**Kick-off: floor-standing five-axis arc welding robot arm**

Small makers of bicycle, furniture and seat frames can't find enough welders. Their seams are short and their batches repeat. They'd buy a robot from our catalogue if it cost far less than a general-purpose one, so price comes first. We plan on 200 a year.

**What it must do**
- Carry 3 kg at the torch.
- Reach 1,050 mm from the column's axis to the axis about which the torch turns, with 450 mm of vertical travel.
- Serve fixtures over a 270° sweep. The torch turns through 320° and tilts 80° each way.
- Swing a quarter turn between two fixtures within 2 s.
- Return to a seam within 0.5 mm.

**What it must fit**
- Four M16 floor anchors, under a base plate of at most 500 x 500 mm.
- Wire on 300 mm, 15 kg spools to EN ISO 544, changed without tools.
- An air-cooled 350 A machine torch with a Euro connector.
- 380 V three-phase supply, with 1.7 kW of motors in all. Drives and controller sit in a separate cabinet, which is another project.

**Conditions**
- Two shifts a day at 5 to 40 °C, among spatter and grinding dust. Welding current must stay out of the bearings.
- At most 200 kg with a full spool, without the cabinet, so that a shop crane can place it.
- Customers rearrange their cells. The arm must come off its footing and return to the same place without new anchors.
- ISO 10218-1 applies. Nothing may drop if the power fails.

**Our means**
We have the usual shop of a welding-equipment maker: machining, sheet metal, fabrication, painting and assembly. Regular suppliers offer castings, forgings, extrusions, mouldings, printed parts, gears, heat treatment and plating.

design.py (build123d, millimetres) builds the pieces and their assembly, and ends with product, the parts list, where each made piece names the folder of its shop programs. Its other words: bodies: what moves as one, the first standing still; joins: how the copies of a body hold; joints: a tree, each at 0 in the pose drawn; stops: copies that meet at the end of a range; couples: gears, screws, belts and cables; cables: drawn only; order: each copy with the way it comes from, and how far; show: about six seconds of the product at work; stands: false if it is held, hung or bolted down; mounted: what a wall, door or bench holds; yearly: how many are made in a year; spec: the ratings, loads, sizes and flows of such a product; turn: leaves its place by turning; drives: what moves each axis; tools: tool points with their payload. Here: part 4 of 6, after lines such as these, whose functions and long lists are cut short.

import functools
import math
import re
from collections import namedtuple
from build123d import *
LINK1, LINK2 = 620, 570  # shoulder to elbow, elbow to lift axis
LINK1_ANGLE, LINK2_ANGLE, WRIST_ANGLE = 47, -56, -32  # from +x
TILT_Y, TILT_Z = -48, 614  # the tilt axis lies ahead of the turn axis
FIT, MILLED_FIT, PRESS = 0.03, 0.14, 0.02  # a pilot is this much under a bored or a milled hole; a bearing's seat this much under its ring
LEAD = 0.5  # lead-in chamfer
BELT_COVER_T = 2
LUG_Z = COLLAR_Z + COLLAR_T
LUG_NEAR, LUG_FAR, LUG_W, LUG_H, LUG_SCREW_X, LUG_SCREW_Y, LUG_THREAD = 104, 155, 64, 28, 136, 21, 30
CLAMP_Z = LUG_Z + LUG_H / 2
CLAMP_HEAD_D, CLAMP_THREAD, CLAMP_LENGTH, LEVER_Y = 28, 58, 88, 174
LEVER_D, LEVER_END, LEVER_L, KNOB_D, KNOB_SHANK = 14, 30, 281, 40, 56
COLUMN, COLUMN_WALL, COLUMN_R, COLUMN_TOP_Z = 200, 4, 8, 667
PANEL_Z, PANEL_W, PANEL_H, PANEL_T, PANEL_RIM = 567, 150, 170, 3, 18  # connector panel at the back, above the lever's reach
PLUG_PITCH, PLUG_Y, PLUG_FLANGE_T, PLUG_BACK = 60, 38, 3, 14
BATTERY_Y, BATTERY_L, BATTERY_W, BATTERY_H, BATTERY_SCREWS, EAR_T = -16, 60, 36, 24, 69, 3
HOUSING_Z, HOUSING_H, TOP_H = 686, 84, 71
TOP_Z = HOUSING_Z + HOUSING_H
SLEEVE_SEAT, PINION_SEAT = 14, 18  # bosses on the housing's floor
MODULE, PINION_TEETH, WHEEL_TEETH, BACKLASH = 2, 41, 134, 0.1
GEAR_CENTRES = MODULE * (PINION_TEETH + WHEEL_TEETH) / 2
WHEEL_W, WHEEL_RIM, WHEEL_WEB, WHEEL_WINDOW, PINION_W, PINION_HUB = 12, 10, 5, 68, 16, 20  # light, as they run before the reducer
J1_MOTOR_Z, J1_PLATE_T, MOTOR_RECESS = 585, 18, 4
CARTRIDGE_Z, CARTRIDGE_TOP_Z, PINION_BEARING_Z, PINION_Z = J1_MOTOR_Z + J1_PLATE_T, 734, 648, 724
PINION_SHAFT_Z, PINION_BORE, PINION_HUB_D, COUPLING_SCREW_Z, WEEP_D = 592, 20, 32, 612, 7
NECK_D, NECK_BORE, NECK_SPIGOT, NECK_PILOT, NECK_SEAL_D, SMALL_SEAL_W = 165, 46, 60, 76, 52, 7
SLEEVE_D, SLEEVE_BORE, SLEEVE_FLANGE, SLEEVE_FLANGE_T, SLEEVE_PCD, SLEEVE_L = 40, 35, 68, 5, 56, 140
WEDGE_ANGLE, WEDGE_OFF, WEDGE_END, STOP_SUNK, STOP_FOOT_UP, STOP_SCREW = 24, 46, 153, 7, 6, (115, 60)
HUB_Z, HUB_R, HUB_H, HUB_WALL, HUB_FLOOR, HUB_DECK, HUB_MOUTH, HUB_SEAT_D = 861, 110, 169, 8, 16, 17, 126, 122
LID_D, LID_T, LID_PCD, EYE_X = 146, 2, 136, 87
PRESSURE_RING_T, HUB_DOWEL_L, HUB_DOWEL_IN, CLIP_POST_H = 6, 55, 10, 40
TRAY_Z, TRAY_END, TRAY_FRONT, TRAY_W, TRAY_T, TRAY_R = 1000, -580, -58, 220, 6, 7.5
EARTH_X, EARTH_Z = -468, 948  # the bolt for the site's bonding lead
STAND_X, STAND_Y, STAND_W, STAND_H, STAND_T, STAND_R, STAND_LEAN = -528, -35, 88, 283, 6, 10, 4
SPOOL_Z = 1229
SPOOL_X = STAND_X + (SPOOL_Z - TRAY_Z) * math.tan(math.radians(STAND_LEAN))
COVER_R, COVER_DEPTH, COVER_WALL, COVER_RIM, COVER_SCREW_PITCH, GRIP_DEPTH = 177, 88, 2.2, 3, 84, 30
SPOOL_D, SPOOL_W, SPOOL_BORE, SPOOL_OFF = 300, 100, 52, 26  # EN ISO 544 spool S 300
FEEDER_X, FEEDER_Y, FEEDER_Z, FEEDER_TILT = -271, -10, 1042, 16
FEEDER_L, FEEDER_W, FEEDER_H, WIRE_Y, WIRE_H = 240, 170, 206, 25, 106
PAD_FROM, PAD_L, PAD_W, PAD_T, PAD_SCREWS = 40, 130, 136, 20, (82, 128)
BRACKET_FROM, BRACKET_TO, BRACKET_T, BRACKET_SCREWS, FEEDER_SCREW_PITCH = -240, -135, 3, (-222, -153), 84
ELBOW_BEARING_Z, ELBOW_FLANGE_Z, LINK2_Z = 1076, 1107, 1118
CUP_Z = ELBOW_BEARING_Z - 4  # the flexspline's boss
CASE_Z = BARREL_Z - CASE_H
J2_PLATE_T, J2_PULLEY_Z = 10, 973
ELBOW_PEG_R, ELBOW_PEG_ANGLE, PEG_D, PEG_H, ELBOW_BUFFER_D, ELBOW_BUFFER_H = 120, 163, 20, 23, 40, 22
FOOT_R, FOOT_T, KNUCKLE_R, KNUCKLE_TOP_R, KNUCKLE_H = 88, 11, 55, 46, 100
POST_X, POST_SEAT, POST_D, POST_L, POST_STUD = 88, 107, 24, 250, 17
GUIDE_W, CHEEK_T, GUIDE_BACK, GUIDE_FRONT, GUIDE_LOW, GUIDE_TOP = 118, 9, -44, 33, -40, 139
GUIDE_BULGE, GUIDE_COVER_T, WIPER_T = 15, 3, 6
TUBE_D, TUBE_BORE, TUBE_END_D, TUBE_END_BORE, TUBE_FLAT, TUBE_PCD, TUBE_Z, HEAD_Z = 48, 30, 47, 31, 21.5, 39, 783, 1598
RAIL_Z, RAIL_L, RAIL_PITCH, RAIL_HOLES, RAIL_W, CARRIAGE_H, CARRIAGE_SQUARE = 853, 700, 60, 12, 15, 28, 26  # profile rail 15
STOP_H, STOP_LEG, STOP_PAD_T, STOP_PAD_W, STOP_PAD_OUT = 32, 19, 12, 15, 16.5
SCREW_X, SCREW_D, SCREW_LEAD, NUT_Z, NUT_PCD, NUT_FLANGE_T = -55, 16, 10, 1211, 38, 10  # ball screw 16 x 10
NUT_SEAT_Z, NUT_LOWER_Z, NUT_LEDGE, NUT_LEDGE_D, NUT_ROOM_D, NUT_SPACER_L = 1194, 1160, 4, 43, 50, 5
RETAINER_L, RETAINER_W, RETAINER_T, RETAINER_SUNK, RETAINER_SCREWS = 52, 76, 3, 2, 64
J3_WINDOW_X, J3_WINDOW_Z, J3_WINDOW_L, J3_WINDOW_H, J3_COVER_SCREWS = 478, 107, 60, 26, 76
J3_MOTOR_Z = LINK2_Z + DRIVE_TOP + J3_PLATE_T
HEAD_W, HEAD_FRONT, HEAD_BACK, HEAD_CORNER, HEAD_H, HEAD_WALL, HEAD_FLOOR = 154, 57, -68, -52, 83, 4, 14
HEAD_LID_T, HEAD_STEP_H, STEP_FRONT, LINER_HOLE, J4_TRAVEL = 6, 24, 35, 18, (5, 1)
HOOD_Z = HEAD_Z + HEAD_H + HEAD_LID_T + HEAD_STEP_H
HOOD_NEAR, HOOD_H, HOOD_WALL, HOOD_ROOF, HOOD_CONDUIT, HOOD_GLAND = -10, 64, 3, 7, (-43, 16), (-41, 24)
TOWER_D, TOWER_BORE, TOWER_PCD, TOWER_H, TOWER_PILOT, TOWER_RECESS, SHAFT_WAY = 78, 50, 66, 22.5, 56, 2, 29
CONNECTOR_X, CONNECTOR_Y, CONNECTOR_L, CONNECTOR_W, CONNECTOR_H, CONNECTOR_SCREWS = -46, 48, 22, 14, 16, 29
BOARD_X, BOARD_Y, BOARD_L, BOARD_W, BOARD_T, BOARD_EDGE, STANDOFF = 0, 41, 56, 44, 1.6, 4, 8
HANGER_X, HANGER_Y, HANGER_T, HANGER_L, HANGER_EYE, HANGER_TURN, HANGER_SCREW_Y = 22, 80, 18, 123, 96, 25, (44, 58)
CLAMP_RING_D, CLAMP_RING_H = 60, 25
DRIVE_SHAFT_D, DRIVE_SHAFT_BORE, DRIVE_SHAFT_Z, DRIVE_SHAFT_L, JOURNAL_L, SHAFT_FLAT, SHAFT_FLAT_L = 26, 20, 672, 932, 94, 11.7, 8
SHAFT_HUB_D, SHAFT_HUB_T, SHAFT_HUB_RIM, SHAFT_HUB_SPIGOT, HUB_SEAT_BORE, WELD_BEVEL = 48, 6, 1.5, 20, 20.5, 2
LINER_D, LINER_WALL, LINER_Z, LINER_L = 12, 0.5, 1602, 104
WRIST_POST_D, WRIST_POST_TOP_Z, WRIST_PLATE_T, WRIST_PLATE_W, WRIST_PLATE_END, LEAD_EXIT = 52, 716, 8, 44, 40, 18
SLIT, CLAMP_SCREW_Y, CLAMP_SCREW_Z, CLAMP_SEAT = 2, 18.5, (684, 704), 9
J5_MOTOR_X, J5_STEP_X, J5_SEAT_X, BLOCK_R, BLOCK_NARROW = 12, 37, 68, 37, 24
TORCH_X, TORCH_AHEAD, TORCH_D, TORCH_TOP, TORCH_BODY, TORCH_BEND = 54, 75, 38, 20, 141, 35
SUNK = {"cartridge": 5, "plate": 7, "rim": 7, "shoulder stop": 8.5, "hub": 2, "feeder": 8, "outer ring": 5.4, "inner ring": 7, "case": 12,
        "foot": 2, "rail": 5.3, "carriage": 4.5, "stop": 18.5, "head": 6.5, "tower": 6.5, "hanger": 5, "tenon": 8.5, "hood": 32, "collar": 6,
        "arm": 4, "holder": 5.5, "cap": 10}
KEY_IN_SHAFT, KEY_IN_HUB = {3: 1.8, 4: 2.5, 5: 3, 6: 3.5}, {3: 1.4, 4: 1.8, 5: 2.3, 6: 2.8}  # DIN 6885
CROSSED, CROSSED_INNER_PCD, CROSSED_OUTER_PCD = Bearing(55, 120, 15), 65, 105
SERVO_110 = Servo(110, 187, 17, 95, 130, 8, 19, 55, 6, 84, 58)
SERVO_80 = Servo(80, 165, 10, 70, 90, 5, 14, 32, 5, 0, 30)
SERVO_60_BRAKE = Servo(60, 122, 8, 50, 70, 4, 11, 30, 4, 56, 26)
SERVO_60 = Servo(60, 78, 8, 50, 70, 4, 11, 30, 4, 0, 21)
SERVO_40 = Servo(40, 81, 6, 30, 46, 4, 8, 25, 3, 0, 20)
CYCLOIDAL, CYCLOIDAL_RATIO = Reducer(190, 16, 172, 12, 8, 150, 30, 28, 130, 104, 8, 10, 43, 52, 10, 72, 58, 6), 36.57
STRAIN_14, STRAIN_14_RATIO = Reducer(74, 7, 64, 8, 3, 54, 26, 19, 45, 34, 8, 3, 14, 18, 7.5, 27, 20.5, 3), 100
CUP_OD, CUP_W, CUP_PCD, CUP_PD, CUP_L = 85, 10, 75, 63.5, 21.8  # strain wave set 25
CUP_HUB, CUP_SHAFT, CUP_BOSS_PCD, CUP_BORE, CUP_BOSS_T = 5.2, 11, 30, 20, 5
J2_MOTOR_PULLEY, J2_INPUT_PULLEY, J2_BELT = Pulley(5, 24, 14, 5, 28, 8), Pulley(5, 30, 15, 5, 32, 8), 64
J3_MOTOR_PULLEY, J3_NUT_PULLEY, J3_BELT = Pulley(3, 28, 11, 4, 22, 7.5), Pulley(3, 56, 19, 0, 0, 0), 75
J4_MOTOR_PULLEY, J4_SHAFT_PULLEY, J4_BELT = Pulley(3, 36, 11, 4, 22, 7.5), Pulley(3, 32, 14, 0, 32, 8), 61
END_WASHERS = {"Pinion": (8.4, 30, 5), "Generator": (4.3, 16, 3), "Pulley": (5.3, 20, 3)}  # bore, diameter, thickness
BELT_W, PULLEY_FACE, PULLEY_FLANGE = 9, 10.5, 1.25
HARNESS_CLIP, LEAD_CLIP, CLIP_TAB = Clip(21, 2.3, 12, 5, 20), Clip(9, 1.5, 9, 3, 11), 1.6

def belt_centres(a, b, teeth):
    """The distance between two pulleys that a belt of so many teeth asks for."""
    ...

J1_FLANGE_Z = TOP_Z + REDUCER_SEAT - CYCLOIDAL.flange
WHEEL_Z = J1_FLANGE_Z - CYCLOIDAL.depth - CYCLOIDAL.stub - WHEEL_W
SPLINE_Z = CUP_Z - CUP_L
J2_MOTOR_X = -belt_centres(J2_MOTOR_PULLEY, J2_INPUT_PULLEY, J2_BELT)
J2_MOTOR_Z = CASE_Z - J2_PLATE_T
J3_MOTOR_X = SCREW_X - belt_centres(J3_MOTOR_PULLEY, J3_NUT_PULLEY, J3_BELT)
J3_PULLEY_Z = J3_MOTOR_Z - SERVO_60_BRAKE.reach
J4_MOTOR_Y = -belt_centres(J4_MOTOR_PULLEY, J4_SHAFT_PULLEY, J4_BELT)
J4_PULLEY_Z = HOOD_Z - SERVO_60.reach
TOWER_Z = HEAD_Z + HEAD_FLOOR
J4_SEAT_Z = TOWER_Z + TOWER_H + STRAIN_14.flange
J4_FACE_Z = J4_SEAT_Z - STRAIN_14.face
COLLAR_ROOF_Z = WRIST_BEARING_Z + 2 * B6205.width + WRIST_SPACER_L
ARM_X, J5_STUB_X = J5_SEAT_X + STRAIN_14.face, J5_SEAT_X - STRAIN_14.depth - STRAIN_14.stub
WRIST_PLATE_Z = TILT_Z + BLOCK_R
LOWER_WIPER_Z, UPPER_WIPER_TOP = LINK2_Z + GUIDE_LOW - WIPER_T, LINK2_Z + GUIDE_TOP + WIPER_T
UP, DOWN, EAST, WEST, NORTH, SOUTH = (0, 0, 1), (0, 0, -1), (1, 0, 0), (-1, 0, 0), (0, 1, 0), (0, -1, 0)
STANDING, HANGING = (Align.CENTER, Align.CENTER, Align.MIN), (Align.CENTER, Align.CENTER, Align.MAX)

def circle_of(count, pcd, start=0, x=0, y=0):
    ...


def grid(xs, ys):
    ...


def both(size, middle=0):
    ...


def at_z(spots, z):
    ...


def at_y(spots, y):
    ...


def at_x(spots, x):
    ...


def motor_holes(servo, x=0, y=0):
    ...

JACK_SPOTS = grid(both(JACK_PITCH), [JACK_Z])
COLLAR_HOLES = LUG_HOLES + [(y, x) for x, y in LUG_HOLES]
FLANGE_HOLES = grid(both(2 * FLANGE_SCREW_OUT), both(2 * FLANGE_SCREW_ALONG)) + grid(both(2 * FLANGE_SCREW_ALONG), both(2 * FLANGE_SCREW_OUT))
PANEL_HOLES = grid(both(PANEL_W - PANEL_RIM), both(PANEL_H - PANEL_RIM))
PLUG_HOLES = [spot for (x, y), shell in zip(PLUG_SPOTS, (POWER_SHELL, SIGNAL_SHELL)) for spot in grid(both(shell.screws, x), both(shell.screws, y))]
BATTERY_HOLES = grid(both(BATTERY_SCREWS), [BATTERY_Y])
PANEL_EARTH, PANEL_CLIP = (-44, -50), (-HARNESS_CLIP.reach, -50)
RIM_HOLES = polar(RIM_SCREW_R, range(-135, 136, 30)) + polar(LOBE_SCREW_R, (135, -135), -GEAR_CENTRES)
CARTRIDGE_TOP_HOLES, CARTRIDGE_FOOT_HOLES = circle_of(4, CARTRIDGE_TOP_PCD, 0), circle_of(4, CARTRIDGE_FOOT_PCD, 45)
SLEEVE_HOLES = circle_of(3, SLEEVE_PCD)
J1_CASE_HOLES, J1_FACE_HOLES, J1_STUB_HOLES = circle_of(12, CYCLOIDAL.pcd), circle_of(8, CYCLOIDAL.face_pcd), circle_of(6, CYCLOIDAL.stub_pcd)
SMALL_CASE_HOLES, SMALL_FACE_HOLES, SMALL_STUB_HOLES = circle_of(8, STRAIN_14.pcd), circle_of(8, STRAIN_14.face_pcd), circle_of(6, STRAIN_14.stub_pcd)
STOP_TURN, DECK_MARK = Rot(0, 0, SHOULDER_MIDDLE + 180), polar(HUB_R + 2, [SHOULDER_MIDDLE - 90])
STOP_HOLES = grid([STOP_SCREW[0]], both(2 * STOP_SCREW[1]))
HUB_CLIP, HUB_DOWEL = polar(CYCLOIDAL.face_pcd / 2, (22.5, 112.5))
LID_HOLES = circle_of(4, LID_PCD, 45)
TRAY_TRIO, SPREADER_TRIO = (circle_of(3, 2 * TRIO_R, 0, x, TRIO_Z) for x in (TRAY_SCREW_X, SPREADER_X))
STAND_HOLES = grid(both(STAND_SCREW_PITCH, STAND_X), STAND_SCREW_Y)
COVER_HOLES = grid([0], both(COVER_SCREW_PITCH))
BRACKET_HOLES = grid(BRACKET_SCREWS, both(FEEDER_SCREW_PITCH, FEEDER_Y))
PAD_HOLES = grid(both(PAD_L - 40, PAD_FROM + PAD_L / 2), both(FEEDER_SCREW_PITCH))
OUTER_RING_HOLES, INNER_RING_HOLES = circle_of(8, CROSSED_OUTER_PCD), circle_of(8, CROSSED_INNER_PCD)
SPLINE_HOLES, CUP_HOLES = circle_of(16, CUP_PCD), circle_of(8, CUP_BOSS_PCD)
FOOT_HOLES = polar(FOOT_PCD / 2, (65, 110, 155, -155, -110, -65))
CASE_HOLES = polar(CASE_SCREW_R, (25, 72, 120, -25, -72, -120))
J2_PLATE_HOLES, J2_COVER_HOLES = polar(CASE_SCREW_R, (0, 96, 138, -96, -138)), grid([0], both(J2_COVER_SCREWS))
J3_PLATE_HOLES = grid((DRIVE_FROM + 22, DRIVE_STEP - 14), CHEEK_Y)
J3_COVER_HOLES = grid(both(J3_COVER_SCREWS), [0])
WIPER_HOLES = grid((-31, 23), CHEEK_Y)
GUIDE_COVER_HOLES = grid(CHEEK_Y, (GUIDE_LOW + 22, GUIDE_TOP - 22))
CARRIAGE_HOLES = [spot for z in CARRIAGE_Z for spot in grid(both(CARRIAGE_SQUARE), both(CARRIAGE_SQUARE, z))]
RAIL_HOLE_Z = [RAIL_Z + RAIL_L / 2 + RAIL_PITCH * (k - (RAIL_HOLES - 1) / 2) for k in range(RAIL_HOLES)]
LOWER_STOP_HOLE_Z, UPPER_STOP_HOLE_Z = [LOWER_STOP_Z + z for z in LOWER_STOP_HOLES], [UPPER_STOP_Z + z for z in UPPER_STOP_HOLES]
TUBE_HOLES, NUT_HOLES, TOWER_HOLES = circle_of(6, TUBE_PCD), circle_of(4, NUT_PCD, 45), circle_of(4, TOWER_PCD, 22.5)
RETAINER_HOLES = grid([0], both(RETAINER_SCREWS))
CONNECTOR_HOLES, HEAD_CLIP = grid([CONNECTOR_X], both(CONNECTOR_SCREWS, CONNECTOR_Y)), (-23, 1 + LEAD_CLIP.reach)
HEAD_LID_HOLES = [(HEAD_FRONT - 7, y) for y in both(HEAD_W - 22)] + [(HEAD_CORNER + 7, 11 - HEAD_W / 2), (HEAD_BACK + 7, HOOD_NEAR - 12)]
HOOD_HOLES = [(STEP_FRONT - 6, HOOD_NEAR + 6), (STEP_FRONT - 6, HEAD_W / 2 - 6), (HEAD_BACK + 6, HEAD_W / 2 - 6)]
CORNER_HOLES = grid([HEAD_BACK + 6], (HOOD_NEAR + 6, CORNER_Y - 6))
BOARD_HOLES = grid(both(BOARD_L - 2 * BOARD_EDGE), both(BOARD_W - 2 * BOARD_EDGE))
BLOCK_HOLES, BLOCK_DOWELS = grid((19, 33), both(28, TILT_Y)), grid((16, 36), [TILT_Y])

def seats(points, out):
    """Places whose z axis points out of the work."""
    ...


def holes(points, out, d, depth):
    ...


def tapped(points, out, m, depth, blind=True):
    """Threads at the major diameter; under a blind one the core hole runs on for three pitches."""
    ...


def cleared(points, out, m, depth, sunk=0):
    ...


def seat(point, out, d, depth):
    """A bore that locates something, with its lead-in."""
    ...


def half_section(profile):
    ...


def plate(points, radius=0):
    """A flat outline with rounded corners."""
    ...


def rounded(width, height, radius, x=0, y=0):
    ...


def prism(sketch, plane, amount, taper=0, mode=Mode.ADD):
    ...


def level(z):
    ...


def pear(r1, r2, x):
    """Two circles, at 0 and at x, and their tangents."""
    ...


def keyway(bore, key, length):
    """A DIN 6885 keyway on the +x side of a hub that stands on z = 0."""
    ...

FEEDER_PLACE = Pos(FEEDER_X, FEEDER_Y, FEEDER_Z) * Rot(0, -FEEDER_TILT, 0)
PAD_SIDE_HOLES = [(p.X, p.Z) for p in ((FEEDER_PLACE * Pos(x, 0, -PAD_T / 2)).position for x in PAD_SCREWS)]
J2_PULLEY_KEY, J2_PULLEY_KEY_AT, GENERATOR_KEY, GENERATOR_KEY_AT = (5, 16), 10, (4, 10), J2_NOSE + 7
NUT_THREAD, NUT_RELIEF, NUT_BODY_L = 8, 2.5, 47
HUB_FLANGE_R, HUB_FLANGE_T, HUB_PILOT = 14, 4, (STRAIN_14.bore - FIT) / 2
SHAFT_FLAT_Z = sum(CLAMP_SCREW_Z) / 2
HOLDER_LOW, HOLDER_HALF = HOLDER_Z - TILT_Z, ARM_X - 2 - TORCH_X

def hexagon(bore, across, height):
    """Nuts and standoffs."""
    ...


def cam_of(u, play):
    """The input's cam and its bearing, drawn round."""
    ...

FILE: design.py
@functools.cache
def reducer_case(u):
    """Hollow-shaft units: the flange's lower face on z = 0, the output above, the input below."""
    with BuildPart() as case:
        body, top, cup = (u.body - FIT) / 2, u.face - 2.5, u.face_d / 2 + 0.3
        revolve(half_section([(u.shaft / 2 + 0.1, -u.depth), (body, -u.depth, 0.8), (body, 0), (u.od / 2, 0, LEAD), (u.od / 2, u.flange, LEAD),
                              (body, u.flange), (body, top, 0.8), (cup, top), (cup, 2), (u.shaft / 2 + 0.1, 2), *cam_of(u, 0.1)[::-1]]), Axis.Z)
        cleared(at_z(circle_of(u.count, u.pcd), u.flange), UP, u.screw, u.flange)
    return case.part


def face_depth(u):
    return 2 * u.face_screw + 1


@functools.cache
def reducer_output(u):
    with BuildPart() as disc:
        r, recess = (u.face_d - FIT) / 2, [(NECK_SPIGOT / 2, u.face - 4), (NECK_SPIGOT / 2, u.face)] if u is CYCLOIDAL else []
        revolve(half_section([(u.shaft / 2 + 0.1, 2.2), (r, 2.2, LEAD), (r, u.face, LEAD), *recess[::-1],
                              (u.shaft / 2 + 0.1, u.face - 4 * bool(recess))]), Axis.Z)
        tapped(at_z(circle_of(u.face_count, u.face_pcd), u.face), UP, u.face_screw, face_depth(u), blind=False)
        if u is CYCLOIDAL:
            holes([(*HUB_DOWEL, u.face)], UP, 8, HUB_DOWEL_IN + 1)
    return disc.part


@functools.cache
def reducer_input(u):
    with BuildPart() as shaft:
        low, r = -u.depth - u.stub, (u.stub_d - FIT) / 2
        revolve(half_section([(u.bore / 2, low), (r, low, 0.3), (r, -u.depth - 0.3), (u.shaft / 2, -u.depth - 0.3), *cam_of(u, 0),
                              (u.shaft / 2, u.face - 5), (u.bore / 2, u.face - 5)]), Axis.Z)
        tapped(at_z(circle_of(6, u.stub_pcd), low), DOWN, u.stub_screw, u.stub - 1, blind=False)
    return shaft.part


# The cup set lies with the circular spline's upper face on z = 0 and the cup above it; its fine teeth are drawn smooth.
def make_circular_spline():
    with BuildPart() as spline:
        revolve(half_section([(0.501 * CUP_PD, 0), ((CUP_OD - FIT) / 2, 0, 0.8), ((CUP_OD - FIT) / 2, -CUP_W, 0.8), (0.501 * CUP_PD, -CUP_W)]),
                Axis.Z)
        cleared(at_z(SPLINE_HOLES, 0), UP, 4, CUP_W)
    return spline.part


def make_flexspline():
    r, t, top, boss = 0.4965 * CUP_PD, 0.76, CUP_L, 20
    with BuildPart() as cup:
        revolve(half_section([(CUP_BORE / 2, top), (boss, top), (boss, top - t / 2), (r - t / 2, top - t / 2, 3), (r - t / 2, t), (r, 0), (r, -CUP_W),
                              (r - 1.5 * t, -CUP_W), (r - 1.5 * t, top - 1.5 * t, 2.6),
                              (boss, top - 1.5 * t), (boss, top - CUP_BOSS_T), (CUP_BORE / 2, top - CUP_BOSS_T)]), Axis.Z)
        cleared(at_z(CUP_HOLES, top), UP, 6, CUP_BOSS_T)
    return cup.part


def make_wave_generator():
    balls = 0.41 * CUP_PD
    with BuildPart() as plug:
        revolve(half_section([(CUP_SHAFT / 2, 0), (12.5, 0), (12.5, CUP_HUB + 0.3), (balls - 1.8, CUP_HUB + 0.3), (balls - 1.8, CUP_HUB + 5),
                              (balls + 1.8, CUP_HUB + 5), (balls + 1.8, CUP_HUB + 0.3),
                              (0.475 * CUP_PD, CUP_HUB + 0.3), (0.475 * CUP_PD, CUP_HUB + CUP_W), (CUP_SHAFT / 2, CUP_HUB + CUP_W)]), Axis.Z)
        with Locations(*at_z(circle_of(23, 2 * balls), CUP_HUB + 4.5)):
            Sphere(2.2)
        keyway(CUP_SHAFT, GENERATOR_KEY[0], CUP_HUB + CUP_W)
    return plug.part


BELT_FORM = {3: (0.38, 1.15, 0.8), 5: (0.57, 2.0, 1.17)}  # HTD: pitch line to land, tooth depth, pitch line to back
PULLEY_H = PULLEY_FACE + 2 * PULLEY_FLANGE


def pitch_radius(p):
    return p.teeth * p.pitch / (2 * math.pi)


def hub_screw_z(p):
    return PULLEY_H + p.hub_l / 2


@functools.cache
def pulley(p):
    """HTD pulley with its teeth from z = 0 and its hub above; a keyed one has a set screw on +y."""
    land, depth, _ = BELT_FORM[p.pitch]
    r = pitch_radius(p) - land
    with BuildPart() as wheel:
        with BuildSketch(level(PULLEY_FLANGE)):
            Circle(r)
            with PolarLocations(r, p.teeth):
                SlotOverall(2 * depth + 0.3, 0.64 * p.pitch, mode=Mode.SUBTRACT)
        extrude(amount=PULLEY_FACE)
        with Locations((0, 0, 0), (0, 0, PULLEY_H - PULLEY_FLANGE)):
            Cylinder(r + 1.7, PULLEY_FLANGE, align=STANDING)
        if p.hub_l:
            with Locations((0, 0, PULLEY_H)):
                Cylinder(p.hub_d / 2, p.hub_l, align=STANDING)
        holes([(0, 0, 0)], DOWN, p.bore, PULLEY_H + p.hub_l)
        if p.key:
            keyway(p.bore, p.key, PULLEY_H + p.hub_l)
            tapped([(0, p.hub_d / 2, hub_screw_z(p))], NORTH, 4, p.hub_d / 2, blind=False)
        elif p.hub_l:  # screwed to a reducer's input
            seat((0, 0, PULLEY_H + p.hub_l), UP, STRAIN_14.stub_d, 2)
            cleared(at_z(SMALL_STUB_HOLES, 0), DOWN, 3, PULLEY_H + p.hub_l)
        else:
            cleared(at_z(NUT_HOLES, PULLEY_H), UP, 5, PULLEY_H)
    return wheel.part


def belt(first, second, teeth):
    """Round the first pulley at the origin and the second on +x, centred on z = 0; its teeth are left off."""
    land, _, back = BELT_FORM[first.pitch]
    loop = lambda grow: pear(pitch_radius(first) + grow, pitch_radius(second) + grow, belt_centres(first, second, teeth))
    with BuildPart() as band:
        prism(loop(back), level(-BELT_W / 2), BELT_W)
        prism(loop(-land), level(-BELT_W / 2), BELT_W, mode=Mode.SUBTRACT)
    return band.part


def rail_section(play):
    w, n, h = RAIL_W / 2 + play, 5.5 + play, RAIL_W
    right = [(w, -play), (w, 0.45 * h), (n, 0.58 * h), (n, 0.68 * h), (w, 0.8 * h), (w, 0.95 * h + play), (w - 0.75, h + play)]
    return plate(right + [(-x, y) for x, y in right[::-1]])


def make_rail():
    """Along z, with its underside on y = 0."""
    with BuildPart() as rail:
        prism(rail_section(0), Plane.XY, RAIL_L)
        cleared([(0, RAIL_W, z - RAIL_Z) for z in RAIL_HOLE_Z], NORTH, 4, RAIL_W, sunk=SUNK["rail"])
    return rail.part


def make_carriage():
    with BuildPart() as carriage:
        prism(plate([(-17, 4.3), (17, 4.3), (17, CARRIAGE_H), (-17, CARRIAGE_H)], 0.6), level(-19.7), 39.4)
        prism(plate([(-16.5, 4.3), (16.5, 4.3), (16.5, CARRIAGE_H - 1.2), (-16.5, CARRIAGE_H - 1.2)]), level(-30.7), 61.4)
        prism(rail_section(0.05), level(-31), 62, mode=Mode.SUBTRACT)
        tapped(at_y(grid(both(CARRIAGE_SQUARE), both(CARRIAGE_SQUARE)), CARRIAGE_H), NORTH, 4, 6, blind=False)
    return carriage.part


# The plain lower end is long, so that the screw winds down out of the head and a new belt passes over it.
SCREW_TAIL = 49
BALL_SCREW_Z = TUBE_Z + 2 + SCREW_TAIL
BALL_SCREW_L, SCREW_JOURNAL = HEAD_Z - BALL_SCREW_Z, HEAD_FLOOR - 1

def make_ball_screw():
    with BuildPart() as spindle:
        r = SCREW_D / 2
        revolve(half_section([(0, -SCREW_TAIL), (5, -SCREW_TAIL, 1), (5, 0), (r, 0, 1), (r, BALL_SCREW_L), (6, BALL_SCREW_L),
                              (6, BALL_SCREW_L + SCREW_JOURNAL, 0.6), (0, BALL_SCREW_L + SCREW_JOURNAL)]), Axis.Z)
        holes([(0, 0, BALL_SCREW_L + SCREW_JOURNAL)], UP, 6, 16)
        with Locations((-6, 0, BALL_SCREW_L + HEAD_FLOOR / 2)):  # a flat for the set screw, which holds it while the end screw is drawn
            Box(2, 12, 8, mode=Mode.SUBTRACT)
    return spindle.part


def make_ball_nut():
    with BuildPart() as nut:
        revolve(half_section([(SCREW_D / 2 + 0.05, -NUT_BODY_L), (14 - FIT / 2, -NUT_BODY_L, LEAD), (14 - FIT / 2, 0), (24, 0), (24, NUT_FLANGE_T),
                              (9.48, NUT_FLANGE_T), (9.48, 13, 0.3), (SCREW_D / 2 + 0.05, 13)]), Axis.Z)
        cleared(at_z(NUT_HOLES, NUT_FLANGE_T), UP, 5, NUT_FLANGE_T)
    return nut.part


EYE_H = 22.5


def make_eye_bolt():
    """DIN 580 M10, with its ring in the xz plane."""
    with BuildPart() as eye:
        revolve(half_section([(0, -17), (5, -17, 0.9), (5, 0), (12.5, 0), (12.5, 3.6), (3, 8), (0, 8)]), Axis.Z)
        with Locations(Location((0, 0, EYE_H), (90, 0, 0))):
            Torus(17.5, 5)
    return eye.part


SWIVEL_H, SWIVEL_BORE, SWIVEL_RING = 36, 34, 8


def swivel_pin(play):
    return [(4 + play, 6), (4 + play, 11 - play), (5.5 + play, 11 - play), (5.5 + play, 13 + play), (0, 13 + play)]


def make_eye_stud():
    with BuildPart() as stud:
        revolve(half_section([(0, -17), (5, -17, 0.9), (5, 6), *swivel_pin(0)]), Axis.Z)
        add(hexagon(8, 17, 6))
    return stud.part


def make_cable_eye():
    """It swivels on its stud to face the cable; its ring lies in the xz plane."""
    with BuildPart() as eye:
        with Locations((0, 0, 6.1)):
            Cylinder(8.5, 10, align=STANDING)
        with Locations(Location((0, 0, SWIVEL_H), (90, 0, 0))):
            Torus((SWIVEL_BORE + SWIVEL_RING) / 2, SWIVEL_RING / 2)
        revolve(half_section([(0, 6), *swivel_pin(0.1)]), Axis.Z, mode=Mode.SUBTRACT)
    return eye.part


def make_knob():
    with BuildPart() as knob:
        Cylinder(9, KNOB_SHANK + 6, align=STANDING)
        with Locations((0, 0, KNOB_SHANK + KNOB_D / 2 - 2)):
            Sphere(KNOB_D / 2)
        holes([(0, 0, 0)], DOWN, 10, 24)
    return knob.part


def make_star_knob():
    with BuildPart() as knob:
        revolve(half_section([(0, -14), (4, -14, 0.7), (4, 0), (13, 0), (10, 10), (25, 14), (25, 24, 3), (0, 24)]), Axis.Z)
        holes(at_z(circle_of(6, 56), 24), UP, 16, 24)
    return knob.part


def fitting(m, thread, across, height, bore):
    """Glands and conduit ends: thread below z = 0, hexagon and cap above."""
    with BuildPart() as body:
        revolve(half_section([(bore / 2, -thread), (m / 2, -thread, 0.8), (m / 2, 0), (across / 2 - 1, 0), (across / 2 - 1, height, across / 14),
                              (bore / 2, height)]), Axis.Z)
        add(hexagon(bore, across, height / 5))
    return body.part


def make_grommet():
    with BuildPart() as grommet:
        revolve(half_section([(6.5, 1.5, 0.5), (10.5, 1.5, 0.7), (10.5, 0), (8.5, 0), (8.5, -HOOD_WALL), (9.2, -HOOD_WALL),
                              (9.2, -HOOD_WALL - 1.6, 0.6), (6.5, -HOOD_WALL - 1.6, 0.5)]), Axis.Z)
    return grommet.part


def make_liner_bush():
    """It grips the liner's end, and keeps the leads off its edge."""
    grip, mouth = LINER_D / 2 - 0.2, LINER_D / 2 - LINER_WALL - 0.2
    with BuildPart() as bush:
        revolve(half_section([(grip, -3, 0.4), (7, -3), (7, 2.5, 0.5), (mouth, 2.5, 1.2), (mouth, 0), (grip, 0)]), Axis.Z)
    return bush.part


def panel_socket(shell):
    mouth = shell.thread / 2 - 3.5
    with BuildPart() as socket:
        with BuildSketch():
            RectangleRounded(shell.flange, shell.flange, 4)
        extrude(amount=PLUG_FLANGE_T)
        revolve(half_section([(0, -PLUG_BACK), (shell.back / 2, -PLUG_BACK), (shell.back / 2, 0), (shell.thread / 2, 0), (shell.thread / 2, 21, 1),
                              (mouth, 21), (mouth, 8), (0, 8)]), Axis.Z)
        with Locations((0, mouth, 14)):  # its key
            Box(3, 3, 12)
        for count, pcd in zip(shell.pins, (1.5 * mouth, 0.9 * mouth, 0.3 * mouth)):  # pins, so that the live side is the shrouded one
            with Locations(*at_z(circle_of(count, pcd), 8)):
                Cylinder(0.8, 7, align=STANDING)
        cleared(at_z(grid(both(shell.screws), both(shell.screws)), PLUG_FLANGE_T), UP, 3, PLUG_FLANGE_T)
    return socket.part


def eared_box(length, width, height, screws):
    """The battery box and the tilt motor's connector: a body on a foot with two M3 holes."""
    with BuildPart() as body:
        prism(rounded(screws + 8, width, 2), Plane.XY, EAR_T)
        prism(rounded(length, width, 2), Plane.XY, height)
        with BuildSketch(level(0.7 * height)):  # where its halves part
            Rectangle(length + 2, width + 2)
            RectangleRounded(length - 1, width - 1, 1.5, mode=Mode.SUBTRACT)
        extrude(amount=0.6, mode=Mode.SUBTRACT)
        cleared(at_z(grid(both(screws), [0]), EAR_T), UP, 3, EAR_T)
    return body.part


TERMINAL_T, TERMINAL_L = 0.8, 17


def make_earth_lug():
    """DIN 46234 ring terminal for M6."""
    with BuildPart() as lug:
        with BuildSketch():
            Circle(5.5)
            Rectangle(4.5, TERMINAL_L, align=(Align.CENTER, Align.MIN))
            Circle(3.25, mode=Mode.SUBTRACT)
        extrude(amount=TERMINAL_T)
        with Locations(*seats([(0, TERMINAL_L, 2.4)], NORTH)):
            Cylinder(2.3, 8, align=HANGING)
    return lug.part


# The spool's parts lie about z, from the stand's web.
SPINDLE_L = 2 * COVER_DEPTH - COVER_WALL


def make_spool_spindle():
    with BuildPart() as spindle:
        revolve(half_section([(0, -24), (8, -24, 1.4), (8, 0), (18, 0), (18, 17), (10, 17), (10, SPINDLE_L, LEAD), (0, SPINDLE_L)]), Axis.Z)
        holes([(0, 0, SPINDLE_L)], UP, 8, 18)
    return spindle.part


def make_spool_drum():
    r, end = SPOOL_BORE / 2 - 0.25, SPOOL_OFF + SPOOL_W
    with BuildPart() as drum:
        revolve(half_section([(10.1, 17), (56, 17), (56, SPOOL_OFF), (r, SPOOL_OFF), (r, end), (24, end), (24, end + 13, 1), (10.1, end + 13)]),
                Axis.Z)
        with Locations((44.5, 0, SPOOL_OFF)):  # the driving pin
            Cylinder(4.8, 10, align=STANDING)
    return drum.part


def make_spool_nut():
    with BuildPart() as nut:
        revolve(half_section([(24, 0), (36, 0), (36, 12, 2), (24, 12)]), Axis.Z)
        holes(at_z(circle_of(8, 78), 12), UP, 12, 12)
    return nut.part


def make_wire_spool():
    r, bore, wire = SPOOL_D / 2, SPOOL_BORE / 2, SPOOL_D / 2 - 10
    with BuildPart() as spool:
        revolve(half_section([(bore, 0), (r, 0), (r, 5), (wire, 5), (wire, SPOOL_W - 5), (r, SPOOL_W - 5), (r, SPOOL_W), (bore, SPOOL_W)]), Axis.Z)
        holes([(44.5, 0, 0)], DOWN, 10, 12)
    return spool.part


# The feeder's parts lie about the middle of its rear lower edge.
FEEDER_FLOOR, ROLL_X = 10, 118
STUD_PORT, SOCKET_PORT, GAS_PORT = FEEDER_PORTS = (10, 12, 22), (20, -28, 26), (10, -66, 18)  # thread, y, z


def make_feeder_case():
    half, h = FEEDER_W / 2, FEEDER_H
    section = lambda i, floor: plate([(-half + i, floor), (half - i, floor), (half - i, h - 28 - i / 2), (half - 30 - i / 2, h - i),
                                      (30 - half + i / 2, h - i), (-half + i, h - 28 - i / 2)], 4)
    with BuildPart() as case:
        prism(section(0, 0), Plane.YZ, FEEDER_L)
        prism(section(3, FEEDER_FLOOR), Plane.YZ.offset(3), FEEDER_L - 6, mode=Mode.SUBTRACT)
        with Locations(*[(x, 0, h) for x in (22, 150)]):  # hinges of the side door
            Box(36, 22, 22)
        with Locations(*at_z(grid((12, FEEDER_L - 14), both(FEEDER_W - 26)), 0)):  # feet
            Cylinder(10, 20, align=HANGING)
        with Locations(*[(x, side * half, z) for x in (50, 120, 190) for z in (24, 42, 140, 158) for side in (-1, 1)]):  # louvres
            Box(54, 3, 7, mode=Mode.SUBTRACT)
        tapped(at_z(PAD_HOLES, 0), DOWN, 6, FEEDER_FLOOR, blind=False)
        holes([(0, WIRE_Y, WIRE_H)], WEST, 12, 3)
        for m, y, z in FEEDER_PORTS:
            holes([(0, y, z)], WEST, m, 3)
        holes([(FEEDER_L, WIRE_Y, WIRE_H)], EAST, 33, 3)
    return case.part


def make_feeder_drive():
    """Gear motor, feed plate, drive and pressure rolls, tension knob, inlet guide and Euro socket."""
    with BuildPart() as drive:
        with Locations((ROLL_X, WIRE_Y + 12, FEEDER_FLOOR)):
            Box(110, 8, 140, align=STANDING)
        with Locations(*seats([(ROLL_X, WIRE_Y + 8, WIRE_H + z) for z in both(31.4)], SOUTH)):
            Cylinder(15, 14, align=STANDING)
        with Locations(*seats([(ROLL_X, WIRE_Y + 16, WIRE_H - 16)], NORTH)):
            Cylinder(34, 36, align=STANDING)
        with Locations(*seats([(ROLL_X - 10, WIRE_Y + 34, WIRE_H - 60)], WEST)):
            Cylinder(20, 95, align=STANDING)
        with Locations((ROLL_X - 42, WIRE_Y, WIRE_H + 14)):
            Cylinder(10, 52, align=STANDING)
        for start, end, r in ((-6, ROLL_X - 18, 6), (ROLL_X + 18, FEEDER_L + 12, 16.5), (FEEDER_L - 9, FEEDER_L - 3, 22)):
            with Locations(*seats([(start, WIRE_Y, WIRE_H)], EAST)):
                Cylinder(r, end - start, align=STANDING)
        with Locations((ROLL_X - 40, WIRE_Y + 6, WIRE_H)):
            Box(24, 10, 16)
        holes([(FEEDER_L + 12, WIRE_Y, WIRE_H)], EAST, 3, FEEDER_L + 20)
    return drive.part


def make_feeder_terminals():
    """Red covers over the welding current's stud and along the rear edge."""
    with BuildPart() as cover:
        with Locations((-6, FEEDER_W / 2 - 7, 30), (-6, 12, 22)):
            Box(12, 14, 56)
        with Locations((-1, 45, 6)):
            Box(2, 62, 6)
        with Locations((-11, 12, 18)):
            Box(22, 30, 32)
        with Locations(*seats([(0, *STUD_PORT[1:])], EAST)):
            Cylinder(5, 12, align=STANDING)
    return cover.part


def make_feeder_socket():
    with BuildPart() as socket:
        revolve(half_section([(0, -8), (10, -8), (10, 0), (21, 0), (21, 14, 1.5), (14, 14), (14, 4), (0, 4)]), Axis.Z)
    return socket.part


def make_gas_nipple():
    with BuildPart() as nipple:
        add(hexagon(5, 17, 9))
        revolve(half_section([(2.5, -8), (5, -8), (5, 18), (6, 18), (4, 27), (2.5, 27)]), Axis.Z)
    return nipple.part


def make_torch_plug():
    with BuildPart() as plug:
        revolve(half_section([(16.5, 0), (23, 0, 1), (23, 24, 2), (18, 24), (17, 105), (14, 116), (12, 205), (10.2, 205), (10.2, 12.5),
                              (16.5, 12.5)]), Axis.Z)
    return plug.part


NECK_STRAIGHT, NECK_RADIUS, NECK_END = 10, 60, 30
TORCH_END = Pos(0, NECK_RADIUS, TORCH_TOP - TORCH_BODY - NECK_STRAIGHT) * Rot(TORCH_BEND, 0, 0) * Pos(0, -NECK_RADIUS, -NECK_END)


def make_torch():
    """Body and swan neck; its axis is z, with the tilt axis's height on z = 0."""
    low = TORCH_TOP - TORCH_BODY
    with BuildPart() as torch:
        revolve(half_section([(0, low), (TORCH_D / 2, low, 2), (TORCH_D / 2, TORCH_TOP - 14), (13, TORCH_TOP), (0, TORCH_TOP)]), Axis.Z)
        with Locations((0, 0, low)):
            Cylinder(8.5, NECK_STRAIGHT, align=HANGING)
        with BuildSketch(level(low - NECK_STRAIGHT)):
            Circle(8.5)
        revolve(axis=Axis((0, NECK_RADIUS, low - NECK_STRAIGHT), EAST), revolution_arc=TORCH_BEND)
        with Locations(TORCH_END):
            Cylinder(8.5, NECK_END, align=STANDING)
            Cylinder(10.5, 16, align=STANDING)
    return torch.part


TIP_L = 45


def make_contact_tip():
    with BuildPart() as tip:
        revolve(half_section([(0.6, 0), (6.5, 0), (6.5, -22), (4.5, -27), (4, -TIP_L, 1.5), (0.6, -TIP_L)]), Axis.Z)
    return tip.part


# ---- Where things lie

FRAME = Location()
ARM1 = Rot(0, 0, LINK1_ANGLE)
ELBOW = ARM1 * Pos(LINK1, 0, 0)
ARM2 = ELBOW * Rot(0, 0, LINK2_ANGLE - LINK1_ANGLE)
LIFT = ARM2 * Pos(LINK2, 0, 0)
WRIST = LIFT * Rot(0, 0, WRIST_ANGLE - LINK2_ANGLE)
TILT = WRIST * Pos(0, TILT_Y, TILT_Z)
TORCH = TILT * Pos(TORCH_X, -TORCH_AHEAD, 0)
FLIP, ALONG_X, ALONG_Y = Rot(180, 0, 0), Rot(0, 90, 0), Rot(-90, 0, 0)
PINION_AXIS = Pos(-GEAR_CENTRES, 0, 0)
CLAMP = Pos(0, COLUMN / 2, CLAMP_Z) * ALONG_Y * Rot(0, 0, 180)
LEVER_PLACE = CLAMP * Pos(-CLAMP_HEAD_D / 2, 0, LEVER_Y - COLUMN / 2) * ALONG_X
PANEL = Pos(0, COLUMN / 2, PANEL_Z) * Rot(0, 0, 180) * Rot(90, 0, 0)
EARTH, COLUMN_CLIP = (PANEL * Pos(*spot, 0) * Rot(0, 180, 0) for spot in (PANEL_EARTH, PANEL_CLIP))
RING_TOP_Z = HUB_Z + HUB_FLOOR - SUNK["hub"] + PRESSURE_RING_T
HUB_CLIP_PLACE = ARM1 * Pos(*HUB_CLIP, RING_TOP_Z + CLIP_POST_H) * Rot(0, 0, 90)
HEAD_CLIP_PLACE = LIFT * Pos(*HEAD_CLIP, HOOD_Z + STANDOFF) * Rot(0, 0, 90)
SHOULDER_STOP, PIN_PLACE = STOP_TURN * Pos(0, 0, TOP_Z + TOP_H), ARM2 * Pos(ELBOW_PEG_R, 0, LINK2_Z)
J1_MOTOR = PINION_AXIS * Pos(0, 0, J1_MOTOR_Z) * Rot(0, 0, 90)
WHEEL_TURN = Rot(0, 0, 180 / WHEEL_TEETH)
J2_MOTOR = ELBOW * Pos(J2_MOTOR_X, 0, J2_MOTOR_Z)
J2_MOTOR_PULLEY_PLACE = ELBOW * Pos(J2_MOTOR_X, 0, J2_PULLEY_Z + PULLEY_H) * FLIP
J3_MOTOR = LIFT * Pos(J3_MOTOR_X, 0, J3_MOTOR_Z) * Rot(0, 0, 180) * FLIP
J3_PULLEY = LIFT * Pos(J3_MOTOR_X, 0, J3_PULLEY_Z) * Rot(0, 0, 180)
J3_COVER = ARM2 * Pos(J3_WINDOW_X, GUIDE_W / 2, LINK2_Z + J3_WINDOW_Z) * ALONG_Y
NUT = LIFT * Pos(SCREW_X, 0, 0)
J4_MOTOR = LIFT * Pos(0, J4_MOTOR_Y, HOOD_Z) * Rot(0, 0, 180) * FLIP
J4_PULLEY = LIFT * Pos(0, J4_MOTOR_Y, J4_PULLEY_Z) * Rot(0, 0, 180)
J4_UNIT = Pos(0, 0, J4_SEAT_Z) * FLIP
J5_MOTOR = TILT * Pos(J5_MOTOR_X, 0, 0) * ALONG_X * Rot(0, 0, 180)
J5_UNIT = TILT * Pos(J5_SEAT_X, 0, 0) * ALONG_X * Rot(0, 0, 180)
J5_HUB = TILT * Pos(J5_STUB_X, 0, 0) * ALONG_X * Rot(0, 0, 180) * FLIP
HOLDER = TORCH * Pos(0, 0, HOLDER_LOW)
GUN = TORCH * Rot(0, 0, 180)
SPOOL = ARM1 * Pos(SPOOL_X, STAND_Y, SPOOL_Z) * ALONG_Y
COVER = ARM1 * Pos(SPOOL_X, STAND_Y + COVER_DEPTH, SPOOL_Z)
FEEDER = ARM1 * FEEDER_PLACE
POST_PLACE = ARM2 * Pos(POST_X, 0, LINK2_Z + POST_SEAT)
HANGER_PLACE = LIFT * Pos(HANGER_X, HANGER_Y, HEAD_Z - HANGER_T) * Rot(0, 0, HANGER_TURN) * Rot(0, 180, 0)
BOARD = LIFT * Pos(BOARD_X, BOARD_Y, HOOD_Z)
CONNECTOR = LIFT * Pos(CONNECTOR_X, CONNECTOR_Y, HOOD_Z) * Rot(0, 0, 90)
KEYED = lambda shaft, key, z: Pos(shaft / 2 - KEY_IN_SHAFT[key[0]], 0, z)
BELT_MID = PULLEY_H / 2
J2_BELT_PLACE = ELBOW * Pos(J2_MOTOR_X, 0, J2_PULLEY_Z + BELT_MID)


def on(frame, points, out):
    return [frame * place for place in seats(points, out)]


def two_sides(frame, spots, y):
    return on(frame, at_y(spots, -y), SOUTH) + on(frame, at_y(spots, y), NORTH)


def set_screw(place, p):
    return on(place, [(0, p.bore / 2 + 5, hub_screw_z(p))], NORTH)


# Each set of screws: its standard, the body that it moves with, and its places. Cap screws are of class 12.9.
# All screws, studs and nuts go in with medium threadlocker; the plugs, faces and end washers of both gearcases get sealant.
SCREWS = {
    "Lug screw": ("ISO4762 M12x40", "frame", on(FRAME, at_z(COLLAR_HOLES, LUG_Z + LUG_H), UP)),
    "Side clamp bolt": ("ISO4017 M16x60", "frame", on(FRAME, [(COLUMN / 2 + 60, 0, CLAMP_Z)], EAST)),
    "Jack screw": ("ISO4026 M12x20", "frame",
                   on(FRAME, at_x(JACK_SPOTS, COLUMN / 2 + 20), EAST) + on(FRAME, at_y(JACK_SPOTS, COLUMN / 2 + 20), NORTH)),
    "Lever set screw": ("ISO4026 M6x6", "clamp", on(CLAMP, [(0, 0, LEVER_Y - COLUMN / 2 + LEVER_D / 2 - 0.05 + 6)], UP)),
    "Panel screw": ("ISO7380 M4x8", "frame", on(PANEL, at_z(PANEL_HOLES, PANEL_T), UP)),
    "Socket screw": ("ISO4762 M3x8", "frame", on(PANEL, at_z(PLUG_HOLES, PANEL_T + PLUG_FLANGE_T), UP)),
    "Battery screw": ("ISO4762 M3x6", "frame", on(PANEL, at_z(BATTERY_HOLES, PANEL_T + EAR_T), UP)),
    "Column clip screw": ("ISO4762 M5x6", "frame", on(COLUMN_CLIP, [(0, 0, CLIP_TAB)], UP)),
    "Earth stud": ("ISO4762 M6x12", "frame", on(PANEL, at_z([PANEL_EARTH], PANEL_T), UP)),
    "Column screw": ("ISO4762 M8x25", "frame", on(FRAME, at_z(FLANGE_HOLES, COLUMN_TOP_Z), DOWN)),
    "Cartridge screw": ("ISO4762 M6x30", "frame", on(PINION_AXIS, at_z(CARTRIDGE_TOP_HOLES, HOUSING_Z + PINION_SEAT - SUNK["cartridge"]), UP)),
    "Shoulder plate screw": ("ISO4762 M6x20", "frame", on(PINION_AXIS, at_z(CARTRIDGE_FOOT_HOLES, J1_MOTOR_Z + MOTOR_RECESS + SUNK["plate"]), DOWN)),
    "Shoulder motor screw": ("ISO4762 M8x30", "frame", on(J1_MOTOR, at_z(motor_holes(SERVO_110), -SERVO_110.flange), DOWN)),
    "Coupling screw": ("ISO4026 M6x6", "shoulder motor", on(PINION_AXIS, [(0, SERVO_110.shaft / 2 - 0.005 + 6, COUPLING_SCREW_Z)], NORTH)),
    "Pinion screw": ("ISO4762 M8x20", "shoulder motor", on(PINION_AXIS, [(0, 0, PINION_Z + PINION_HUB + PINION_W + END_WASHERS["Pinion"][2])], UP)),
    "Sleeve screw": ("ISO4762 M4x12", "frame", on(FRAME, at_z(SLEEVE_HOLES, HOUSING_Z + SLEEVE_SEAT + SLEEVE_FLANGE_T), UP)),
    "Shoulder reducer screw": ("ISO4762 M8x30", "frame", on(FRAME, at_z(J1_CASE_HOLES, J1_FLANGE_Z), DOWN)),
    "Centre gear screw": ("ISO4762 M6x12", "shoulder input", on(WHEEL_TURN, at_z(J1_STUB_HOLES, WHEEL_Z + WHEEL_W - WHEEL_WEB), DOWN)),
    "Rim screw": ("ISO4762 M6x80", "frame", on(FRAME, at_z(RIM_HOLES, TOP_Z + TOP_H - SUNK["rim"]), UP)),
    "Shoulder stop screw": ("ISO4762 M8x20", "frame", on(SHOULDER_STOP, at_z(STOP_HOLES, STOP_FOOT_UP - SUNK["shoulder stop"]), UP)),
    "Hub screw": ("ISO4762 M10x70", "link 1", on(ARM1, at_z(J1_FACE_HOLES, RING_TOP_Z), UP)),
    "Hub clip screw": ("ISO4762 M5x12", "link 1", on(HUB_CLIP_PLACE, [(0, 0, CLIP_TAB)], UP)),
    "Hub lid screw": ("ISO7380 M4x10", "link 1", on(ARM1, at_z(LID_HOLES, HUB_Z + HUB_H + LID_T), UP)),
    "Tray screw": ("ISO10642 M8x20", "link 1", two_sides(ARM1, TRAY_TRIO, TRAY_W / 2)),
    "Spreader screw": ("ISO10642 M6x20", "link 1", two_sides(ARM1, SPREADER_TRIO, TRAY_W / 2)),
    "Tray earth bolt": ("ISO4017 M6x10", "link 1", on(ARM1, [(EARTH_X, -TRAY_W / 2, EARTH_Z)], SOUTH)),
    "Stand screw": ("ISO4017 M6x16", "link 1", on(ARM1, at_z(STAND_HOLES, TRAY_Z + STAND_T), UP)),
    "Cover screw": ("ISO7380 M5x8", "link 1", on(SPOOL, at_z(COVER_HOLES, COVER_WALL), UP)),
    "Bracket screw": ("ISO7380 M6x10", "link 1", on(ARM1, at_z(BRACKET_HOLES, TRAY_Z + BRACKET_T), UP)),
    "Feeder screw": ("ISO4762 M6x20", "link 1", on(FEEDER, at_z(PAD_HOLES, SUNK["feeder"] - PAD_T), DOWN)),
    "Pad screw": ("ISO7380 M6x16", "link 1", two_sides(ARM1 * Pos(0, FEEDER_Y, 0), PAD_SIDE_HOLES, PAD_W / 2 + BRACKET_T)),
    "Outer ring screw": ("ISO4762 M5x20", "link 1", on(ELBOW, at_z(OUTER_RING_HOLES, ELBOW_BEARING_Z + CROSSED.width - SUNK["outer ring"]), UP)),
    "Inner ring screw": ("ISO4762 M5x30", "link 2", on(ARM2, at_z(INNER_RING_HOLES, LINK2_Z - SUNK["inner ring"]), UP)),
    "Flexspline screw": ("ISO4762 M6x16", "link 2", on(ARM2, at_z(CUP_HOLES, CUP_Z - CUP_BOSS_T), DOWN)),
    "Spline screw": ("ISO4762 M4x20", "link 1", on(ELBOW, at_z(SPLINE_HOLES, SPLINE_Z), UP)),
    "Generator screw": ("ISO4762 M4x10", "elbow input", on(ELBOW, [(0, 0, SPLINE_Z + END_WASHERS["Generator"][2])], UP)),
    "Elbow pulley screw": ("ISO4762 M5x12", "elbow input", on(ELBOW, [(0, 0, J2_PULLEY_Z - END_WASHERS["Pulley"][2])], DOWN)),
    "Belt case screw": ("ISO4762 M6x35", "link 1", on(ELBOW, at_z(CASE_HOLES, CASE_Z + SUNK["case"]), DOWN)),
    "Elbow plate screw": ("ISO4762 M5x20", "link 1", on(ELBOW, at_z(J2_PLATE_HOLES, J2_MOTOR_Z), DOWN)),
    "Elbow motor screw": ("ISO4762 M5x18", "link 1", on(J2_MOTOR, at_z(motor_holes(SERVO_80), -SERVO_80.flange), DOWN)),
    "Elbow cover screw": ("ISO7380 M4x10", "link 1", on(ELBOW, at_z(J2_COVER_HOLES, J2_MOTOR_Z - BELT_COVER_T), DOWN)),
    "Elbow pulley set screw": ("ISO4026 M4x5", "elbow motor", set_screw(J2_MOTOR_PULLEY_PLACE, J2_MOTOR_PULLEY)),
    "Foot screw": ("ISO4762 M6x20", "link 2", on(ARM2, at_z(FOOT_HOLES, LINK2_Z + FOOT_T - SUNK["foot"]), UP)),
    "Retainer screw": ("ISO4762 M4x12", "link 2", on(NUT, at_z(RETAINER_HOLES, NUT_SEAT_Z + RETAINER_T), UP)),
    "Ball nut screw": ("ISO4762 M5x30", "lift nut", on(NUT, at_z(NUT_HOLES, NUT_Z + NUT_FLANGE_T + PULLEY_H), UP)),
    "Lift plate screw": ("ISO7380 M4x16", "link 2", on(ARM2, at_z(J3_PLATE_HOLES, J3_MOTOR_Z), UP)),
    "Lift motor screw": ("ISO4762 M4x16", "link 2", on(J3_MOTOR, at_z(motor_holes(SERVO_60_BRAKE), -SERVO_60_BRAKE.flange), DOWN)),
    "Lift pulley set screw": ("ISO4026 M4x5", "lift motor", set_screw(J3_PULLEY, J3_MOTOR_PULLEY)),
    "Lift cover screw": ("ISO7380 M4x10", "link 2", on(J3_COVER, at_z(J3_COVER_HOLES, BELT_COVER_T), UP)),
    "Rail screw": ("ISO4762 M4x16", "lift", two_sides(LIFT, grid([0], RAIL_HOLE_Z), TUBE_FLAT + RAIL_W - SUNK["rail"])),
    "Carriage screw": ("ISO4762 M4x10", "link 2", two_sides(LIFT, CARRIAGE_HOLES, GUIDE_W / 2 - SUNK["carriage"])),
    "Guide cover screw": ("ISO10642 M4x10", "link 2", on(LIFT * Pos(0, 0, LINK2_Z), at_x(GUIDE_COVER_HOLES, GUIDE_FRONT + GUIDE_COVER_T), EAST)),
    "Upper wiper screw": ("ISO7380 M4x12", "link 2", on(LIFT, at_z(WIPER_HOLES, UPPER_WIPER_TOP), UP)),
    "Lower wiper screw": ("ISO7380 M4x12", "link 2", on(LIFT, at_z(WIPER_HOLES, LOWER_WIPER_Z), DOWN)),
    "Stop screw": ("ISO4762 M4x20", "lift",
                   on(LIFT, at_y(grid([0], UPPER_STOP_HOLE_Z + LOWER_STOP_HOLE_Z), SUNK["stop"] - TUBE_FLAT - STOP_H), SOUTH)),
    "Bracket set screw": ("ISO4026 M5x8", "lift", on(LIFT, [(0, TUBE_FLAT + 8, TUBE_Z + CLAMP_RING_H / 2)], NORTH)),
    "Head screw": ("ISO4762 M4x20", "lift", on(LIFT, at_z(TUBE_HOLES, HEAD_Z + HEAD_FLOOR - SUNK["head"]), UP)),
    "Ball screw end screw": ("ISO4762 M6x16", "lift", on(NUT, [(0, 0, HEAD_Z + HEAD_FLOOR + 3)], UP)),
    "Ball screw set screw": ("ISO4026 M5x8", "lift", on(LIFT, [(HEAD_BACK, 0, HEAD_Z + HEAD_FLOOR / 2)], WEST)),
    "Tower screw": ("ISO4762 M4x25", "lift", on(LIFT, at_z(TOWER_HOLES, TOWER_Z + TOWER_H - SUNK["tower"]), UP)),
    "Hanger screw": ("ISO4762 M5x25", "lift", on(LIFT, [(HANGER_X, y, HEAD_Z - HANGER_T + SUNK["hanger"]) for y in HANGER_SCREW_Y], DOWN)),
    "Tenon screw": ("ISO4762 M8x25", "lift", on(LIFT, [(HANGER_X, HANGER_Y, HEAD_Z - SUNK["tenon"])], UP)),
    "Shaft pulley screw": ("ISO4762 M3x25", "turn input", on(LIFT, at_z(SMALL_STUB_HOLES, J4_PULLEY_Z + PULLEY_H), UP)),
    "Head lid screw": ("ISO7380 M4x12", "lift", on(LIFT, at_z(HEAD_LID_HOLES, HEAD_Z + HEAD_H + HEAD_LID_T), UP)),
    "Turn motor screw": ("ISO4762 M4x16", "lift", on(J4_MOTOR, at_z(motor_holes(SERVO_60), -SERVO_60.flange), DOWN)),

    "Turn pulley set screw": ("ISO4026 M4x5", "turn motor", set_screw(J4_PULLEY, J4_MOTOR_PULLEY)),
    "Board screw": ("ISO4762 M3x6", "lift", on(BOARD, at_z(BOARD_HOLES, STANDOFF + BOARD_T), UP)),
    "Connector screw": ("ISO4762 M3x8", "lift", on(LIFT, at_z(CONNECTOR_HOLES, HOOD_Z + EAR_T), UP)),
    "Head clip screw": ("ISO4762 M3x6", "lift", on(HEAD_CLIP_PLACE, [(0, 0, CLIP_TAB)], UP)),
    "Hood screw": ("ISO4762 M4x40", "lift", on(LIFT, at_z(HOOD_HOLES, HOOD_Z + HOOD_H - SUNK["hood"]), UP)),
    "Conduit stand screw": ("ISO4762 M4x40", "lift", on(LIFT, at_z(CORNER_HOLES, HOOD_Z + HOOD_H - SUNK["hood"]), UP)),
    "Collar screw": ("ISO4762 M4x25", "lift", on(LIFT, at_z(TUBE_HOLES, COLLAR_ROOF_Z + SUNK["collar"]), DOWN)),
    "Shaft hub screw": ("ISO4762 M3x12", "wrist", on(WRIST, at_z(SMALL_FACE_HOLES, J4_FACE_Z - SHAFT_HUB_T), DOWN)),
    "Turn reducer screw": ("ISO4762 M3x14", "lift", on(LIFT, at_z(SMALL_CASE_HOLES, J4_SEAT_Z), UP)),
    "Wrist screw": ("ISO4762 M5x25", "wrist", on(WRIST, at_x(grid([CLAMP_SCREW_Y], CLAMP_SCREW_Z), -CLAMP_SEAT), WEST)),
    "Wrist set screw": ("ISO4026 M5x12", "wrist", on(WRIST, [(-SHAFT_FLAT - 12, 0, SHAFT_FLAT_Z)], WEST)),
    "Block screw": ("ISO4762 M4x16", "wrist", on(WRIST, at_z(BLOCK_HOLES, WRIST_PLATE_Z + WRIST_PLATE_T), UP)),
    "Motor hub screw": ("ISO4762 M3x10", "tilt input", on(J5_HUB, at_z(SMALL_STUB_HOLES, HUB_FLANGE_T), UP)),
    "Tilt reducer screw": ("ISO4762 M3x14", "wrist", on(J5_UNIT, at_z(SMALL_CASE_HOLES, STRAIN_14.flange), UP)),
    "Tilt motor screw": ("ISO4762 M4x14", "wrist", on(J5_MOTOR, at_z(motor_holes(SERVO_40), -SERVO_40.flange), DOWN)),
